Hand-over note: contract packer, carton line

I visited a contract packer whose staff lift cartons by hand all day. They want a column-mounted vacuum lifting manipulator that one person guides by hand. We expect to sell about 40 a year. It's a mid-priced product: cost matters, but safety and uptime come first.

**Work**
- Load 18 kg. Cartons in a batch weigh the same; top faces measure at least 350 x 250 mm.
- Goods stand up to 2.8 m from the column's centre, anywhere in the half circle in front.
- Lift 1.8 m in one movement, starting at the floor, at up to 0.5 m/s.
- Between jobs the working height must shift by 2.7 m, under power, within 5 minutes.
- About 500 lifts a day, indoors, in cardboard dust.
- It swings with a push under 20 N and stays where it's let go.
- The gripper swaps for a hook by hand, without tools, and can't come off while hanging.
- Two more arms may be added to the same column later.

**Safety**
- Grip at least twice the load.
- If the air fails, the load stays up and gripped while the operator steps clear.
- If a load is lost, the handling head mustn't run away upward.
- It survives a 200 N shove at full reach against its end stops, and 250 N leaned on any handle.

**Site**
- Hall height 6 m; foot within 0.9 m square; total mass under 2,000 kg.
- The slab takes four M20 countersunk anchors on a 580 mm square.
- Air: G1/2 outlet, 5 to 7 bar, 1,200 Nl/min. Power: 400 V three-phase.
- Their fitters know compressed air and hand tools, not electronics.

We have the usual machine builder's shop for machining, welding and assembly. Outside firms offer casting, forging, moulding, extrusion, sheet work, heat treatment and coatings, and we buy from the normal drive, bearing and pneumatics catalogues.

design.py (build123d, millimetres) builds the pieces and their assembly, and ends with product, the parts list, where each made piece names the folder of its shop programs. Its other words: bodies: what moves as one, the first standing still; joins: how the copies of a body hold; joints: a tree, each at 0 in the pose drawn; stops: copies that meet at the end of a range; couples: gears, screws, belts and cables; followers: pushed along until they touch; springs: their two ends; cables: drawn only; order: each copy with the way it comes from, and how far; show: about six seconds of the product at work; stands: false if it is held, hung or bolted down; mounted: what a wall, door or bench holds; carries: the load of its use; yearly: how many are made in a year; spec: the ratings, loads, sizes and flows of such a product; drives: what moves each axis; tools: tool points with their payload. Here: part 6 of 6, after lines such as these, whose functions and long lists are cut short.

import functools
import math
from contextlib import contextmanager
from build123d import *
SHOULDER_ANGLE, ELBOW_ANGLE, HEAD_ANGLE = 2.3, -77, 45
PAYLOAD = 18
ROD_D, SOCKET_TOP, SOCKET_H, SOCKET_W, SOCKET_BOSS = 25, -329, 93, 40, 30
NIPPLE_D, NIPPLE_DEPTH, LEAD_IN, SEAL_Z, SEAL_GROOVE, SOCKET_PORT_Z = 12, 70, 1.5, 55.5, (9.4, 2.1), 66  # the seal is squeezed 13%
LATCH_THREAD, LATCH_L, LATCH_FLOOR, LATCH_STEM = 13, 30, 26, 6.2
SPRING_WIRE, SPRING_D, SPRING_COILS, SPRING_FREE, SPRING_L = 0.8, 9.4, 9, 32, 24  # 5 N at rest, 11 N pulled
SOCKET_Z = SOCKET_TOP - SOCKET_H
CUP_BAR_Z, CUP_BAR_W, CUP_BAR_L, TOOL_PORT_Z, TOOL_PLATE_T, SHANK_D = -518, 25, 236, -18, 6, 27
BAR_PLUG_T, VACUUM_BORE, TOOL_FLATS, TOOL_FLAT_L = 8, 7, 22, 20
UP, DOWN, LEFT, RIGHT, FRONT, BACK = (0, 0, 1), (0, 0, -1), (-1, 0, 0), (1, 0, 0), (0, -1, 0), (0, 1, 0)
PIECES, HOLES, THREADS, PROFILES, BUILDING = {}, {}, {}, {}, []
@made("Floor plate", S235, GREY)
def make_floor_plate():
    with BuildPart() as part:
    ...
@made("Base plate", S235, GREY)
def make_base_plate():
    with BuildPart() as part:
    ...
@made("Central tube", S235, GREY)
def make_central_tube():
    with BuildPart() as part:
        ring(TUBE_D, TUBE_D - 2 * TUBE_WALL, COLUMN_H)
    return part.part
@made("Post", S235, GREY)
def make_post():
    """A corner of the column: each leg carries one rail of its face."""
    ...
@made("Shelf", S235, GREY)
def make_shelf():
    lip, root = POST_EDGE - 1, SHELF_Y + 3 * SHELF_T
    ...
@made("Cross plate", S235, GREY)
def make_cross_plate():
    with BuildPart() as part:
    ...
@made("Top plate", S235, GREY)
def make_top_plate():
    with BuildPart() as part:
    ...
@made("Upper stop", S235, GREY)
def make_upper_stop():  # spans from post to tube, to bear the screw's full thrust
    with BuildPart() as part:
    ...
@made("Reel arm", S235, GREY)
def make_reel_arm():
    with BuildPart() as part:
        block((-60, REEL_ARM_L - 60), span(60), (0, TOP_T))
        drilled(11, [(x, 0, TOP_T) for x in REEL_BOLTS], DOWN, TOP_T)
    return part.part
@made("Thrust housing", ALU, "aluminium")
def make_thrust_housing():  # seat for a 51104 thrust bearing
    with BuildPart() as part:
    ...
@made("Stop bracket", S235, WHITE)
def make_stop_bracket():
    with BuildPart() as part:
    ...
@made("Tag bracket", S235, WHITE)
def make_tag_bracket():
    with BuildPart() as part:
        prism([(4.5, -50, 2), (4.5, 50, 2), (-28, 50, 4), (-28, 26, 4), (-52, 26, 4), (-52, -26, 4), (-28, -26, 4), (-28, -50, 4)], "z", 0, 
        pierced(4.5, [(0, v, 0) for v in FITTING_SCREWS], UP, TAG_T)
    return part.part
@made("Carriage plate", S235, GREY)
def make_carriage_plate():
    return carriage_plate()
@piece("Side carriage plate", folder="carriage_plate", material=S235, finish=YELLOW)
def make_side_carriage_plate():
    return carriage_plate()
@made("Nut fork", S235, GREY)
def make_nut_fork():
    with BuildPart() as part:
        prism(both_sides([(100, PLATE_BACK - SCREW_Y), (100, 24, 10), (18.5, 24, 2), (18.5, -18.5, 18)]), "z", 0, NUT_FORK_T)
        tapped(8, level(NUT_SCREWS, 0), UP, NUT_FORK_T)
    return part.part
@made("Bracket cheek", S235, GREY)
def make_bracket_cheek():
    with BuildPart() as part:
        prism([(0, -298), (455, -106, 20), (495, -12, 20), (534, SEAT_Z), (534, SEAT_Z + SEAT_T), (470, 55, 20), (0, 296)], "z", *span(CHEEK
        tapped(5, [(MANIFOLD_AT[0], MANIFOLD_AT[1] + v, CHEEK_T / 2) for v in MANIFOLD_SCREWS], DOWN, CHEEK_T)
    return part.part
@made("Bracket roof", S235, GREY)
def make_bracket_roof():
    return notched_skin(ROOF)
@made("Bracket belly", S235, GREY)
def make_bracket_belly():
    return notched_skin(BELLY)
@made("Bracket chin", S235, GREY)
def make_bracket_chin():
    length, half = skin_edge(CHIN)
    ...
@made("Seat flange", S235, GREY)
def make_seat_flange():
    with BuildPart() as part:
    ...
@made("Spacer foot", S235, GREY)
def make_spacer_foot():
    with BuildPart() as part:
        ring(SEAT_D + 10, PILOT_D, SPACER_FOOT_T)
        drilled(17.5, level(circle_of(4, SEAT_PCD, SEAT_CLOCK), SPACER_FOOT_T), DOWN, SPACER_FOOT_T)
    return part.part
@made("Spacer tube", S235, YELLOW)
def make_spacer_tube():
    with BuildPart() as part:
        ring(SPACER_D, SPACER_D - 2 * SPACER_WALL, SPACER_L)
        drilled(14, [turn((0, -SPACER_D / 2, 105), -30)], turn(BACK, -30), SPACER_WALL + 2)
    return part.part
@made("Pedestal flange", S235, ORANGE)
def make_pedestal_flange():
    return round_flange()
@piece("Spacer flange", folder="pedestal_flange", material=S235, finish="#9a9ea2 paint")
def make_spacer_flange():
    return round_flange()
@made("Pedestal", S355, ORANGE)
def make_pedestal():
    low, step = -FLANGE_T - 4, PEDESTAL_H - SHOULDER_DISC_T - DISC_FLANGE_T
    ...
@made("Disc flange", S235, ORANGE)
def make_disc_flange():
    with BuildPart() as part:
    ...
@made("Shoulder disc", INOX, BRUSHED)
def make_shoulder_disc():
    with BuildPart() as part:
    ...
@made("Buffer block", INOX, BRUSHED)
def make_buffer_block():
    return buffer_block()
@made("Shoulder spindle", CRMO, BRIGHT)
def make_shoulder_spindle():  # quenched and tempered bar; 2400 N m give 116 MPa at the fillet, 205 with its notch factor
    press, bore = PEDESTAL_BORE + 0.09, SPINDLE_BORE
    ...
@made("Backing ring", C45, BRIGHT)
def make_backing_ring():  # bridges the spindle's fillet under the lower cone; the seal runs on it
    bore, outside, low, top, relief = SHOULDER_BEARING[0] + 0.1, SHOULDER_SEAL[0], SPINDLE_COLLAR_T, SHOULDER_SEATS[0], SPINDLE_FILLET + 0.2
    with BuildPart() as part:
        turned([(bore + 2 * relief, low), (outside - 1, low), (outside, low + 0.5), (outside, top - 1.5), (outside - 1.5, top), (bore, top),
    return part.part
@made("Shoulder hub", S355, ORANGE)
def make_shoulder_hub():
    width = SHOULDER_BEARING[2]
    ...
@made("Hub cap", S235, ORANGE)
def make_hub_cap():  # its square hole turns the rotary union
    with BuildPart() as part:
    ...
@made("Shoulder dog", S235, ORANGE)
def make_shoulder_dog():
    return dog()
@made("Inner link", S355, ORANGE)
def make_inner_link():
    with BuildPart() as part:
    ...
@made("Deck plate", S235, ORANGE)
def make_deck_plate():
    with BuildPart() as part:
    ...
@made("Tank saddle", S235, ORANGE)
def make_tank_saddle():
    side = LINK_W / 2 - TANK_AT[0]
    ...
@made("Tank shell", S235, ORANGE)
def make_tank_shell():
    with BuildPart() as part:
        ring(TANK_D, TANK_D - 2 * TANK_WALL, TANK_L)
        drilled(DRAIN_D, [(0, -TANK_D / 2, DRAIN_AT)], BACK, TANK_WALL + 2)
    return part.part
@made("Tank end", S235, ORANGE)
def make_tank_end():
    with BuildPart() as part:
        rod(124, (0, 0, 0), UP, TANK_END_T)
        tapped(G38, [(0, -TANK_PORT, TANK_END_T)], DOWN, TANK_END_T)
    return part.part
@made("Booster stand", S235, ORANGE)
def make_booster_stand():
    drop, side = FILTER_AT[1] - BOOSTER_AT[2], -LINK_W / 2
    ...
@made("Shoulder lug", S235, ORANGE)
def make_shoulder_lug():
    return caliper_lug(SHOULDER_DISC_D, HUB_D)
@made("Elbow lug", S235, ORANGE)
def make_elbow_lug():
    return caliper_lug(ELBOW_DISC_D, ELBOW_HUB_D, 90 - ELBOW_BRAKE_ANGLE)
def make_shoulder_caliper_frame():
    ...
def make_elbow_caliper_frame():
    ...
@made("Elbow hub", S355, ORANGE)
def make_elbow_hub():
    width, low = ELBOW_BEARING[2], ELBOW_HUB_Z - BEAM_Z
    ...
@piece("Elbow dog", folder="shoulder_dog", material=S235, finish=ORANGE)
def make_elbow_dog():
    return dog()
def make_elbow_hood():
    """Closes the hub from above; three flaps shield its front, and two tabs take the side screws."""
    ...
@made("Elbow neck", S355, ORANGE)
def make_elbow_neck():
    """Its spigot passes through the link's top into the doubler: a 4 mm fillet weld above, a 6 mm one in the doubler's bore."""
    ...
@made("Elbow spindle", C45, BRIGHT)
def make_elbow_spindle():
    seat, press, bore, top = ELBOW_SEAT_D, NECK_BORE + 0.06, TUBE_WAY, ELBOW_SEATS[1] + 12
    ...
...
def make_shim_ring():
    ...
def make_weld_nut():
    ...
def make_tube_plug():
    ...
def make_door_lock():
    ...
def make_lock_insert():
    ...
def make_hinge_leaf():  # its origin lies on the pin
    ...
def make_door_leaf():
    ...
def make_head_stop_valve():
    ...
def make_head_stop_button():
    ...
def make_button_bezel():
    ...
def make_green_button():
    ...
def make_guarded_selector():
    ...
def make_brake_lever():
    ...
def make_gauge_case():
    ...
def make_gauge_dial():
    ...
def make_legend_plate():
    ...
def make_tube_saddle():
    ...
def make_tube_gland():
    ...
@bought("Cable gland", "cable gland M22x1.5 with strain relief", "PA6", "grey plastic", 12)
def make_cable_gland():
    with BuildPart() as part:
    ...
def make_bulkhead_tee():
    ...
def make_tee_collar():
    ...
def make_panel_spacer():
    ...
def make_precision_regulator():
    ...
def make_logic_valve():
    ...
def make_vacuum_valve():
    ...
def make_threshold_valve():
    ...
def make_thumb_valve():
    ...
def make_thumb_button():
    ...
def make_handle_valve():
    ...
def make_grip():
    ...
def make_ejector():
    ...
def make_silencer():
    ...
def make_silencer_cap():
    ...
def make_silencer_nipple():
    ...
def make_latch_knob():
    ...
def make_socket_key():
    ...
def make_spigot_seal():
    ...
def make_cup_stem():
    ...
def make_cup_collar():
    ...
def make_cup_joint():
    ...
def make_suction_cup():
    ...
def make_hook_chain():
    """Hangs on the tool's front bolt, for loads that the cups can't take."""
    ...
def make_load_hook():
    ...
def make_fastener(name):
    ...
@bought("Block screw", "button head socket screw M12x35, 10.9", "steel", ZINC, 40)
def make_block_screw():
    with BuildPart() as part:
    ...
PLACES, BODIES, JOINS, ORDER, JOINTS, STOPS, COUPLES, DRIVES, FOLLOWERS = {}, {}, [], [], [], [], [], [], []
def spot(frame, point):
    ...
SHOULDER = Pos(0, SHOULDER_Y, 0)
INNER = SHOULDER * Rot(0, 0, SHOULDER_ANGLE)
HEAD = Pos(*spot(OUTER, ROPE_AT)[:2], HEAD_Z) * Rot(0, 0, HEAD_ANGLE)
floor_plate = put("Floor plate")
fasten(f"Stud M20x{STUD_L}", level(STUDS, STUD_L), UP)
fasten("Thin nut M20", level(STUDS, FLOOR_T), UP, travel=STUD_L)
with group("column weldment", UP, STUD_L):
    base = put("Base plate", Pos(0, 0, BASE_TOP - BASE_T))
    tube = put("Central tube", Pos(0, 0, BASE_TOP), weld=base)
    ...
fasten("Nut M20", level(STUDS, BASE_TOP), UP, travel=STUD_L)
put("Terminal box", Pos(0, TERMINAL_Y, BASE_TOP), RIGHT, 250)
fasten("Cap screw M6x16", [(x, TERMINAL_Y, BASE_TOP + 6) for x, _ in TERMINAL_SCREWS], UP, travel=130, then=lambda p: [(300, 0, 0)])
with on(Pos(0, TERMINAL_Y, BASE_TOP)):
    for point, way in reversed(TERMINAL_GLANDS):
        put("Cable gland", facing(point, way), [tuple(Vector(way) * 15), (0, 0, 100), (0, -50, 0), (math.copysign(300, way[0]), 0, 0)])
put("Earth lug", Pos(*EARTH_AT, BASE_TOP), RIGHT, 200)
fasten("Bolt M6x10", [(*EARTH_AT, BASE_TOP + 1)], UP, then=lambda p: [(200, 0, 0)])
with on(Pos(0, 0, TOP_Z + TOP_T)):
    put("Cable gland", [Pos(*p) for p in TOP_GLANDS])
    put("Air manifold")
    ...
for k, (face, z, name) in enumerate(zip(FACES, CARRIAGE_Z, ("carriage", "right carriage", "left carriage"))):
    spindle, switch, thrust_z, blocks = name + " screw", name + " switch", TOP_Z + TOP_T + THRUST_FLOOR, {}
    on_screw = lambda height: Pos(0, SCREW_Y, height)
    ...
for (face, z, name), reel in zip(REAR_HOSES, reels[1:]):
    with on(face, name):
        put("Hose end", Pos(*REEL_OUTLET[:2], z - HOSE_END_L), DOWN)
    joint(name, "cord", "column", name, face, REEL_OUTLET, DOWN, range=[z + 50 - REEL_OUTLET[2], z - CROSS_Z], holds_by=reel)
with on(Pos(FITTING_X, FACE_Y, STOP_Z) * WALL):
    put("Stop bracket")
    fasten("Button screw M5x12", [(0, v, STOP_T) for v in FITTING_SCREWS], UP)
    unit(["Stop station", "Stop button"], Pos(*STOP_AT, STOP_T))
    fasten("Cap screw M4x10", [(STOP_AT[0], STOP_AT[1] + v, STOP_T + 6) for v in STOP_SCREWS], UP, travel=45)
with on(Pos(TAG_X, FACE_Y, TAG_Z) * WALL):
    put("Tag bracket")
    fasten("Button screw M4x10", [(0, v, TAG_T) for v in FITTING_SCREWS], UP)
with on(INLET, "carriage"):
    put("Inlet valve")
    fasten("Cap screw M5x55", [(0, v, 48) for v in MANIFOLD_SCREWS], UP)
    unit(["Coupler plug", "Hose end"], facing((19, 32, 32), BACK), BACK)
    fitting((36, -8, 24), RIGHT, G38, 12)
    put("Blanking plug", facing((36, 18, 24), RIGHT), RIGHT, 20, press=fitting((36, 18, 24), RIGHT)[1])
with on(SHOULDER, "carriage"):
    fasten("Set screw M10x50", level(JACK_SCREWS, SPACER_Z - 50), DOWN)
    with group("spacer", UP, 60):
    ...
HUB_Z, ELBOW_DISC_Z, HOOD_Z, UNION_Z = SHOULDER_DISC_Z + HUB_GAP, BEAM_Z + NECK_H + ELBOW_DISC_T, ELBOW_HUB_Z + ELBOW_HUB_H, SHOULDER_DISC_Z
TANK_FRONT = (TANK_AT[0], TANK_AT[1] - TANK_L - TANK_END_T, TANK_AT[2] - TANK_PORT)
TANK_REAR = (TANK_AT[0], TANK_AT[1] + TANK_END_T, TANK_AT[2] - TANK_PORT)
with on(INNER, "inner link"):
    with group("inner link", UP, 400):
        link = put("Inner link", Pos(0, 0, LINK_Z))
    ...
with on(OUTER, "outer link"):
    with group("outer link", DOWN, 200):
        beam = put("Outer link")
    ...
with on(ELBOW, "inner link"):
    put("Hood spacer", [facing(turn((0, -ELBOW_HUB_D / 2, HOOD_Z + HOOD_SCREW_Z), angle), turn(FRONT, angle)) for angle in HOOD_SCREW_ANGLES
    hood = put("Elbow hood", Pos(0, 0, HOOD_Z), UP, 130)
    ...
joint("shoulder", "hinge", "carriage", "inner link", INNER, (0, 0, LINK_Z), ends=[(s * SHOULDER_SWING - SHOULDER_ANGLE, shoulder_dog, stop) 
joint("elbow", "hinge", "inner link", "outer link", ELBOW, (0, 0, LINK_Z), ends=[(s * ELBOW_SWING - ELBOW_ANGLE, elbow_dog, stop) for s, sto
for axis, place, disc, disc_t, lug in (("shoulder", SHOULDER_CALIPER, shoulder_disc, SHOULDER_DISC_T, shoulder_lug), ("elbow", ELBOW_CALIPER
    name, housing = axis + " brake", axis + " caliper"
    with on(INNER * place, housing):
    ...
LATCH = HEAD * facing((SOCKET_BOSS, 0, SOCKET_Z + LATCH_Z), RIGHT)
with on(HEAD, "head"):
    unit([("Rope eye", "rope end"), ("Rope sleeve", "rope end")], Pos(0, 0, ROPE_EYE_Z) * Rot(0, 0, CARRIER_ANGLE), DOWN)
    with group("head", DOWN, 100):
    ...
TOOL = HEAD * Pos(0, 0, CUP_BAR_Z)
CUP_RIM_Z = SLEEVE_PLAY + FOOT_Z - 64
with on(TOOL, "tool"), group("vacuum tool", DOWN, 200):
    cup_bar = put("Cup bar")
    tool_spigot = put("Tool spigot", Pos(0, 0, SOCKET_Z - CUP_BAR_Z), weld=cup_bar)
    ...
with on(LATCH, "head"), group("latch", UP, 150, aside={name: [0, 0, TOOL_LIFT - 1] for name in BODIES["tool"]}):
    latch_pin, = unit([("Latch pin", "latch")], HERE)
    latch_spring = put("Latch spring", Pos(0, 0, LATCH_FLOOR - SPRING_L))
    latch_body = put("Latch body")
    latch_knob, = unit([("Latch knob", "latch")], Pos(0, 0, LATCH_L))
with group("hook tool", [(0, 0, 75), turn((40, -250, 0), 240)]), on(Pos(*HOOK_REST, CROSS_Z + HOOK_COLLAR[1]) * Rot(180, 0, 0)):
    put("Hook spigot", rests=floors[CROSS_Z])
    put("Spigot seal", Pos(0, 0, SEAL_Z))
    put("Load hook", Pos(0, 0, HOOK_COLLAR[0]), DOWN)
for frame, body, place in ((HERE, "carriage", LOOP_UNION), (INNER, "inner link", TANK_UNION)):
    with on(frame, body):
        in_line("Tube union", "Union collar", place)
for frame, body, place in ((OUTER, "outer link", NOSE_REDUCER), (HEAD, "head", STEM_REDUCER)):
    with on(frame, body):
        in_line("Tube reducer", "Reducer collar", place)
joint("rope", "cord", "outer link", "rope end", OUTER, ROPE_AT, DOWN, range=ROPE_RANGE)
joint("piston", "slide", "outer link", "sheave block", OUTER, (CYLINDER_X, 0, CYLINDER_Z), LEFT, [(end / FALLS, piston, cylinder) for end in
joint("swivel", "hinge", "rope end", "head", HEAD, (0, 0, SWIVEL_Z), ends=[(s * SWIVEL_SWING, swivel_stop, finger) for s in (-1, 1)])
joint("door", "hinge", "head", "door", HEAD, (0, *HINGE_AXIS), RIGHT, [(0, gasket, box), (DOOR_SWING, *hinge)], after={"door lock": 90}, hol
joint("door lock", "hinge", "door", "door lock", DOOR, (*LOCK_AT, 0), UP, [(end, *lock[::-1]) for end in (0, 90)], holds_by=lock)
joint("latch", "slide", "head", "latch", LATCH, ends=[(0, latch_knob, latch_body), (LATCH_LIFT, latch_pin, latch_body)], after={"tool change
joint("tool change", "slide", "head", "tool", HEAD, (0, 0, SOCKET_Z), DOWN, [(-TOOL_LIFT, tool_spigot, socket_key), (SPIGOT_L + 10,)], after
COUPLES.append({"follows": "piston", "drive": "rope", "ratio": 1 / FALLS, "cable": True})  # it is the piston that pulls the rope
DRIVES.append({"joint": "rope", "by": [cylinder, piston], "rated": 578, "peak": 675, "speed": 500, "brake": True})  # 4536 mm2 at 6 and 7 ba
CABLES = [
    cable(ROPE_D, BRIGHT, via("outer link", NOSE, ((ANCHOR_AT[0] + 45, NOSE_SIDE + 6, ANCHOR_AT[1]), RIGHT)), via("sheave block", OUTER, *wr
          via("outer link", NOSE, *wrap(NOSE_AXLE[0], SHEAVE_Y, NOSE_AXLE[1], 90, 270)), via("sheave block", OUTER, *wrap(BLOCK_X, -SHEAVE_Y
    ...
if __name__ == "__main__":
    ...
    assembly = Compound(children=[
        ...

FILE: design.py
        *[place * make_rope_keeper() for place in PLACES["Rope keeper"]],  # Rope keeper
        *[place * make_fastener("Cap screw M5x50") for place in PLACES["Cap screw M5x50"]],  # Cap screw M5x50
        *[place * make_fastener("Lock nut M5") for place in PLACES["Lock nut M5"]],  # Lock nut M5
        *[place * make_far_nose_cheek() for place in PLACES["Far nose cheek"]],  # Far nose cheek
        *[place * make_shim_ring() for place in PLACES["Shim ring"]],  # Shim ring
        *[place * make_anchor_eye() for place in PLACES["Anchor eye"]],  # Anchor eye
        *[place * make_fastener("Button screw M8x25") for place in PLACES["Button screw M8x25"]],  # Button screw M8x25
        *[place * make_fastener("Lock nut M8") for place in PLACES["Lock nut M8"]],  # Lock nut M8
        *[place * make_fairlead() for place in PLACES["Fairlead"]],  # Fairlead
        *[place * make_near_nose_cheek() for place in PLACES["Near nose cheek"]],  # Near nose cheek
        *[place * make_keeper_pin() for place in PLACES["Keeper pin"]],  # Keeper pin
        *[place * make_nose_axle() for place in PLACES["Nose axle"]],  # Nose axle
        *[place * make_wide_washer() for place in PLACES["Wide washer"]],  # Wide washer
        *[place * make_fastener("Cap screw M6x10") for place in PLACES["Cap screw M6x10"]],  # Cap screw M6x10
        *[place * make_hose_bracket() for place in PLACES["Hose bracket"]],  # Hose bracket
        *[place * make_hose_clamp() for place in PLACES["Hose clamp"]],  # Hose clamp
        *[place * make_fastener("Button screw M6x16") for place in PLACES["Button screw M6x16"]],  # Button screw M6x16
        *[place * make_fastener("Lock nut M6") for place in PLACES["Lock nut M6"]],  # Lock nut M6
        *[place * make_relay_valve() for place in PLACES["Relay valve"]],  # Relay valve
        *[place * make_flow_cut_off() for place in PLACES["Flow cut-off"]],  # Flow cut-off
        *[place * make_pilot_throttle() for place in PLACES["Pilot throttle"]],  # Pilot throttle
        *[place * make_small_fitting() for place in PLACES["Small fitting"]],  # Small fitting
        *[place * make_small_collar() for place in PLACES["Small collar"]],  # Small collar
        *[place * make_nose_cap() for place in PLACES["Nose cap"]],  # Nose cap
        *[place * make_elbow_disc() for place in PLACES["Elbow disc"]],  # Elbow disc
        *[place * make_fastener("Bolt M6x22") for place in PLACES["Bolt M6x22"]],  # Bolt M6x22
        *[place * make_elbow_locknut() for place in PLACES["Elbow locknut"]],  # Elbow locknut

        *[place * make_blocking_valve() for place in PLACES["Blocking valve"]],  # Blocking valve
        *[place * make_speed_limiter() for place in PLACES["Speed limiter"]],  # Speed limiter
        *[place * make_rear_cover() for place in PLACES["Rear cover"]],  # Rear cover
        *[place * make_front_cover() for place in PLACES["Front cover"]],  # Front cover
        *[place * make_fastener("Button screw M5x6") for place in PLACES["Button screw M5x6"]],  # Button screw M5x6
        *[place * make_hood_spacer() for place in PLACES["Hood spacer"]],  # Hood spacer
        *[place * make_elbow_hood() for place in PLACES["Elbow hood"]],  # Elbow hood
        *[place * make_hood_grommet() for place in PLACES["Hood grommet"]],  # Hood grommet
        *[place * make_shoulder_caliper_frame() for place in PLACES["Shoulder caliper frame"]],  # Shoulder caliper frame
        *[place * make_elbow_caliper_frame() for place in PLACES["Elbow caliper frame"]],  # Elbow caliper frame
        *[place * make_fixed_pad() for place in PLACES["Fixed pad"]],  # Fixed pad
        *[place * make_brake_cylinder() for place in PLACES["Brake cylinder"]],  # Brake cylinder
        *[place * make_brake_piston() for place in PLACES["Brake piston"]],  # Brake piston
        *[place * make_moving_pad() for place in PLACES["Moving pad"]],  # Moving pad
        *[place * make_fastener("Cap screw M6x50") for place in PLACES["Cap screw M6x50"]],  # Cap screw M6x50
        *[place * make_slide_screw() for place in PLACES["Slide screw"]],  # Slide screw
        *[place * make_slide_dowel() for place in PLACES["Slide dowel"]],  # Slide dowel
        *[place * make_rope_eye() for place in PLACES["Rope eye"]],  # Rope eye
        *[place * make_rope_sleeve() for place in PLACES["Rope sleeve"]],  # Rope sleeve
        *[place * make_stem() for place in PLACES["Stem"]],  # Stem
        *[place * make_stem_flange() for place in PLACES["Stem flange"]],  # Stem flange
        *[place * make_swivel_cup() for place in PLACES["Swivel cup"]],  # Swivel cup
        *[place * make_rivet_nut() for place in PLACES["Rivet nut"]],  # Rivet nut
        *[place * make_swivel_pin() for place in PLACES["Swivel pin"]],  # Swivel pin
        *[place * make_swivel_collar() for place in PLACES["Swivel collar"]],  # Swivel collar
        *[place * make_coil_carrier() for place in PLACES["Coil carrier"]],  # Coil carrier
        *[place * make_fastener("Button screw M6x10") for place in PLACES["Button screw M6x10"]],  # Button screw M6x10
        *[place * make_panel_spacer() for place in PLACES["Panel spacer"]],  # Panel spacer
        *[place * make_fastener("Cap screw M5x16") for place in PLACES["Cap screw M5x16"]],  # Cap screw M5x16
        *[place * make_fastener("Thin nut M10") for place in PLACES["Thin nut M10"]],  # Thin nut M10
        *[place * make_swivel_finger() for place in PLACES["Swivel finger"]],  # Swivel finger
        *[place * make_clevis() for place in PLACES["Clevis"]],  # Clevis
        *[place * make_control_box() for place in PLACES["Control box"]],  # Control box
        *[place * make_fastener("Clinch nut M4") for place in PLACES["Clinch nut M4"]],  # Clinch nut M4
        *[place * make_tube_gland() for place in PLACES["Tube gland"]],  # Tube gland
        *[place * make_panel_nut() for place in PLACES["Panel nut"]],  # Panel nut
        *[place * make_valve_panel() for place in PLACES["Valve panel"]],  # Valve panel
        *[place * make_precision_regulator() for place in PLACES["Precision regulator"]],  # Precision regulator
        *[place * make_logic_valve() for place in PLACES["Logic valve"]],  # Logic valve
        *[place * make_vacuum_valve() for place in PLACES["Vacuum valve"]],  # Vacuum valve
        *[place * make_threshold_valve() for place in PLACES["Threshold valve"]],  # Threshold valve
        *[place * make_fastener("Cap screw M4x12") for place in PLACES["Cap screw M4x12"]],  # Cap screw M4x12
        *[place * make_fastener("Cap screw M4x40") for place in PLACES["Cap screw M4x40"]],  # Cap screw M4x40
        *[place * make_fastener("Cap screw M4x30") for place in PLACES["Cap screw M4x30"]],  # Cap screw M4x30
        *[place * make_head_stop_valve() for place in PLACES["Head stop valve"]],  # Head stop valve
        *[place * make_head_stop_button() for place in PLACES["Head stop button"]],  # Head stop button
        *[place * make_bulkhead_tee() for place in PLACES["Bulkhead tee"]],  # Bulkhead tee
        *[place * make_tee_collar() for place in PLACES["Tee collar"]],  # Tee collar
        *[place * make_bulkhead_nut() for place in PLACES["Bulkhead nut"]],  # Bulkhead nut
        *[place * make_tube_clip() for place in PLACES["Tube clip"]],  # Tube clip
        *[place * make_fastener("Cap screw M5x25") for place in PLACES["Cap screw M5x25"]],  # Cap screw M5x25
        *[place * make_drop_rod() for place in PLACES["Drop rod"]],  # Drop rod
        *[place * make_handle_bridge() for place in PLACES["Handle bridge"]],  # Handle bridge
        *[place * make_fastener("Cap screw M8x40") for place in PLACES["Cap screw M8x40"]],  # Cap screw M8x40
        *[place * make_fastener("Cap screw M6x20") for place in PLACES["Cap screw M6x20"]],  # Cap screw M6x20
        *[place * make_tube_saddle() for place in PLACES["Tube saddle"]],  # Tube saddle
        *[place * make_door() for place in PLACES["Door"]],  # Door
        *[place * make_door_leaf() for place in PLACES["Door leaf"]],  # Door leaf
        *[place * make_hinge_leaf() for place in PLACES["Hinge leaf"]],  # Hinge leaf
        *[place * make_door_gasket() for place in PLACES["Door gasket"]],  # Door gasket
        *[place * make_door_lock() for place in PLACES["Door lock"]],  # Door lock
        *[place * make_lock_insert() for place in PLACES["Lock insert"]],  # Lock insert
        *[place * make_button_bezel() for place in PLACES["Button bezel"]],  # Button bezel
        *[place * make_green_button() for place in PLACES["Green button"]],  # Green button
        *[place * make_guarded_selector() for place in PLACES["Guarded selector"]],  # Guarded selector
        *[place * make_gauge_case() for place in PLACES["Gauge case"]],  # Gauge case
        *[place * make_gauge_dial() for place in PLACES["Gauge dial"]],  # Gauge dial
        *[place * make_brake_lever() for place in PLACES["Brake lever"]],  # Brake lever
        *[place * make_legend_plate() for place in PLACES["Legend plate"]],  # Legend plate
        *[place * make_lock_cam() for place in PLACES["Lock cam"]],  # Lock cam
        *[place * make_fastener("Button screw M4x8") for place in PLACES["Button screw M4x8"]],  # Button screw M4x8
        *[place * make_fastener("Button screw M6x25") for place in PLACES["Button screw M6x25"]],  # Button screw M6x25
        *[place * make_coupling_socket() for place in PLACES["Coupling socket"]],  # Coupling socket
        *[place * make_socket_key() for place in PLACES["Socket key"]],  # Socket key
        *[place * make_guard() for place in PLACES["Guard"]],  # Guard
        *[place * make_short_handle() for place in PLACES["Short handle"]],  # Short handle
        *[place * make_grip() for place in PLACES["Grip"]],  # Grip
        *[place * make_handle_valve() for place in PLACES["Handle valve"]],  # Handle valve
        *[place * make_fastener("Button screw M4x25") for place in PLACES["Button screw M4x25"]],  # Button screw M4x25
        *[place * make_fastener("Button screw M8x60") for place in PLACES["Button screw M8x60"]],  # Button screw M8x60
        *[place * make_clamp_half() for place in PLACES["Clamp half"]],  # Clamp half
        *[place * make_handlebar() for place in PLACES["Handlebar"]],  # Handlebar
        *[place * make_handlebar_stub() for place in PLACES["Handlebar stub"]],  # Handlebar stub
        *[place * make_valve_tab() for place in PLACES["Valve tab"]],  # Valve tab
        *[place * make_tube_plug() for place in PLACES["Tube plug"]],  # Tube plug
        *[place * make_thumb_valve() for place in PLACES["Thumb valve"]],  # Thumb valve
        *[place * make_thumb_button() for place in PLACES["Thumb button"]],  # Thumb button
        *[place * make_fastener("Lock nut M4") for place in PLACES["Lock nut M4"]],  # Lock nut M4
        *[place * make_fastener("Cap screw M4x45") for place in PLACES["Cap screw M4x45"]],  # Cap screw M4x45
        *[place * make_ejector_bracket() for place in PLACES["Ejector bracket"]],  # Ejector bracket
        *[place * make_ejector() for place in PLACES["Ejector"]],  # Ejector
        *[place * make_silencer_nipple() for place in PLACES["Silencer nipple"]],  # Silencer nipple
        *[place * make_silencer() for place in PLACES["Silencer"]],  # Silencer
        *[place * make_silencer_cap() for place in PLACES["Silencer cap"]],  # Silencer cap
        *[place * make_cup_bar() for place in PLACES["Cup bar"]],  # Cup bar
        *[place * make_tool_spigot() for place in PLACES["Tool spigot"]],  # Tool spigot
        *[place * make_tool_plate() for place in PLACES["Tool plate"]],  # Tool plate
        *[place * make_bar_plug() for place in PLACES["Bar plug"]],  # Bar plug
        *[place * make_spigot_seal() for place in PLACES["Spigot seal"]],  # Spigot seal
        *[place * make_hook_chain() for place in PLACES["Hook chain"]],  # Hook chain
        *[place * make_fastener("Bolt M8x65") for place in PLACES["Bolt M8x65"]],  # Bolt M8x65
        *[place * make_fastener("Bolt M8x50") for place in PLACES["Bolt M8x50"]],  # Bolt M8x50
        *[place * make_cup_sleeve() for place in PLACES["Cup sleeve"]],  # Cup sleeve
        *[place * make_cup_bracket() for place in PLACES["Cup bracket"]],  # Cup bracket
        *[place * make_weld_nut() for place in PLACES["Weld nut"]],  # Weld nut
        *[place * make_cup_stem() for place in PLACES["Cup stem"]],  # Cup stem
        *[place * make_cup_joint() for place in PLACES["Cup joint"]],  # Cup joint
        *[place * make_cup_collar() for place in PLACES["Cup collar"]],  # Cup collar
        *[place * make_suction_cup() for place in PLACES["Suction cup"]],  # Suction cup
        *[place * make_fastener("Bolt M6x12") for place in PLACES["Bolt M6x12"]],  # Bolt M6x12
        *[place * make_bar_end() for place in PLACES["Bar end"]],  # Bar end
        *[place * make_latch_pin() for place in PLACES["Latch pin"]],  # Latch pin
        *[place * make_latch_spring() for place in PLACES["Latch spring"]],  # Latch spring
        *[place * make_latch_body() for place in PLACES["Latch body"]],  # Latch body
        *[place * make_latch_knob() for place in PLACES["Latch knob"]],  # Latch knob
        *[place * make_hook_spigot() for place in PLACES["Hook spigot"]],  # Hook spigot
        *[place * make_load_hook() for place in PLACES["Load hook"]],  # Load hook
        *[place * make_tube_union() for place in PLACES["Tube union"]],  # Tube union
        *[place * make_union_collar() for place in PLACES["Union collar"]],  # Union collar
        *[place * make_tube_reducer() for place in PLACES["Tube reducer"]],  # Tube reducer
        *[place * make_reducer_collar() for place in PLACES["Reducer collar"]],  # Reducer collar
    ])

product = {
    "name": "Pneumatic rope balancer 18 kg with vacuum gripper",
    "yearly": 40,
    "pieces": {name: {**PIECES[name], **({"threads": THREADS[name]} if THREADS.get(name) else {})} for name in PLACES},
    "bodies": BODIES,
    "joins": JOINS,
    "joints": JOINTS,
    "stops": STOPS,
    "couples": COUPLES,
    "followers": FOLLOWERS,
    "springs": [{"copy": latch_spring, "from": ["head", spot(LATCH, (0, 0, LATCH_FLOOR))], "to": ["latch", spot(LATCH, (0, 0, LATCH_FLOOR - SPRING_L))]}],
    "drives": DRIVES,
    "tools": [{"on": cup_bar, "at": spot(TOOL, (0, 0, CUP_RIM_Z)), "payload_kg": PAYLOAD}],
    "cables": CABLES,
    "order": ORDER,
    "stands": False,
    "mounted": [floor_plate],
    "carries": [{"on": cups, "newtons": 177}],
    "spec": {
        "grams": 1550000,
        "mates": [[main_filter, "G1/2"]],
        "loads": [
            {"in": tank, "bar": 8},
            {"joint": "shoulder", "newton_metres": 660},  # 200 N at full reach, against the buffers
            {"joint": "elbow", "newton_metres": 263},
            {"on": handle, "newtons": 250, "way": DOWN},
            {"on": bar, "newtons": 250, "way": DOWN},
            {"on": "Stop button-1", "newtons": 250, "way": BACK},
        ],
        "flows": [
            {"of": "air", "bar": 7, "in": spot(SHOULDER, (0, 0, UNION_Z - 25)), "out": spot(INNER, (0, -30, UNION_Z + 30)), "bore": 8},
            {"of": "air", "bar": 8, "in": spot(INNER * Pos(*TANK_REAR), (0, 12, 0)), "out": spot(INNER * Pos(*TANK_FRONT), (-18, -16, -36)), "bore": 8},
            {"of": "air", "bar": 0.85, "in": spot(HEAD, (TOOL_FLATS / 2 + 12, 0, SOCKET_Z + TOOL_PORT_Z)), "out": spot(HEAD, (-SOCKET_W / 2 - 12, 0, SOCKET_Z + SOCKET_PORT_Z)), "bore": 5},  # a vacuum
        ],
    },
    "show": [
        {"move": {"rope": 700, "swivel": -45}, "seconds": 1.4},
        {"move": {"rope": 0, "swivel": 0}, "seconds": 1.4},
        {"move": {"shoulder": 45, "elbow": -2 * ELBOW_ANGLE, "carriage": 300}, "seconds": 2},
        {"move": {"rope": 500, "swivel": -90}, "seconds": 1},
        {"move": {"rope": 0, "shoulder": 0, "elbow": 0, "swivel": 0, "carriage": 0}, "seconds": 1.8},
    ],
}
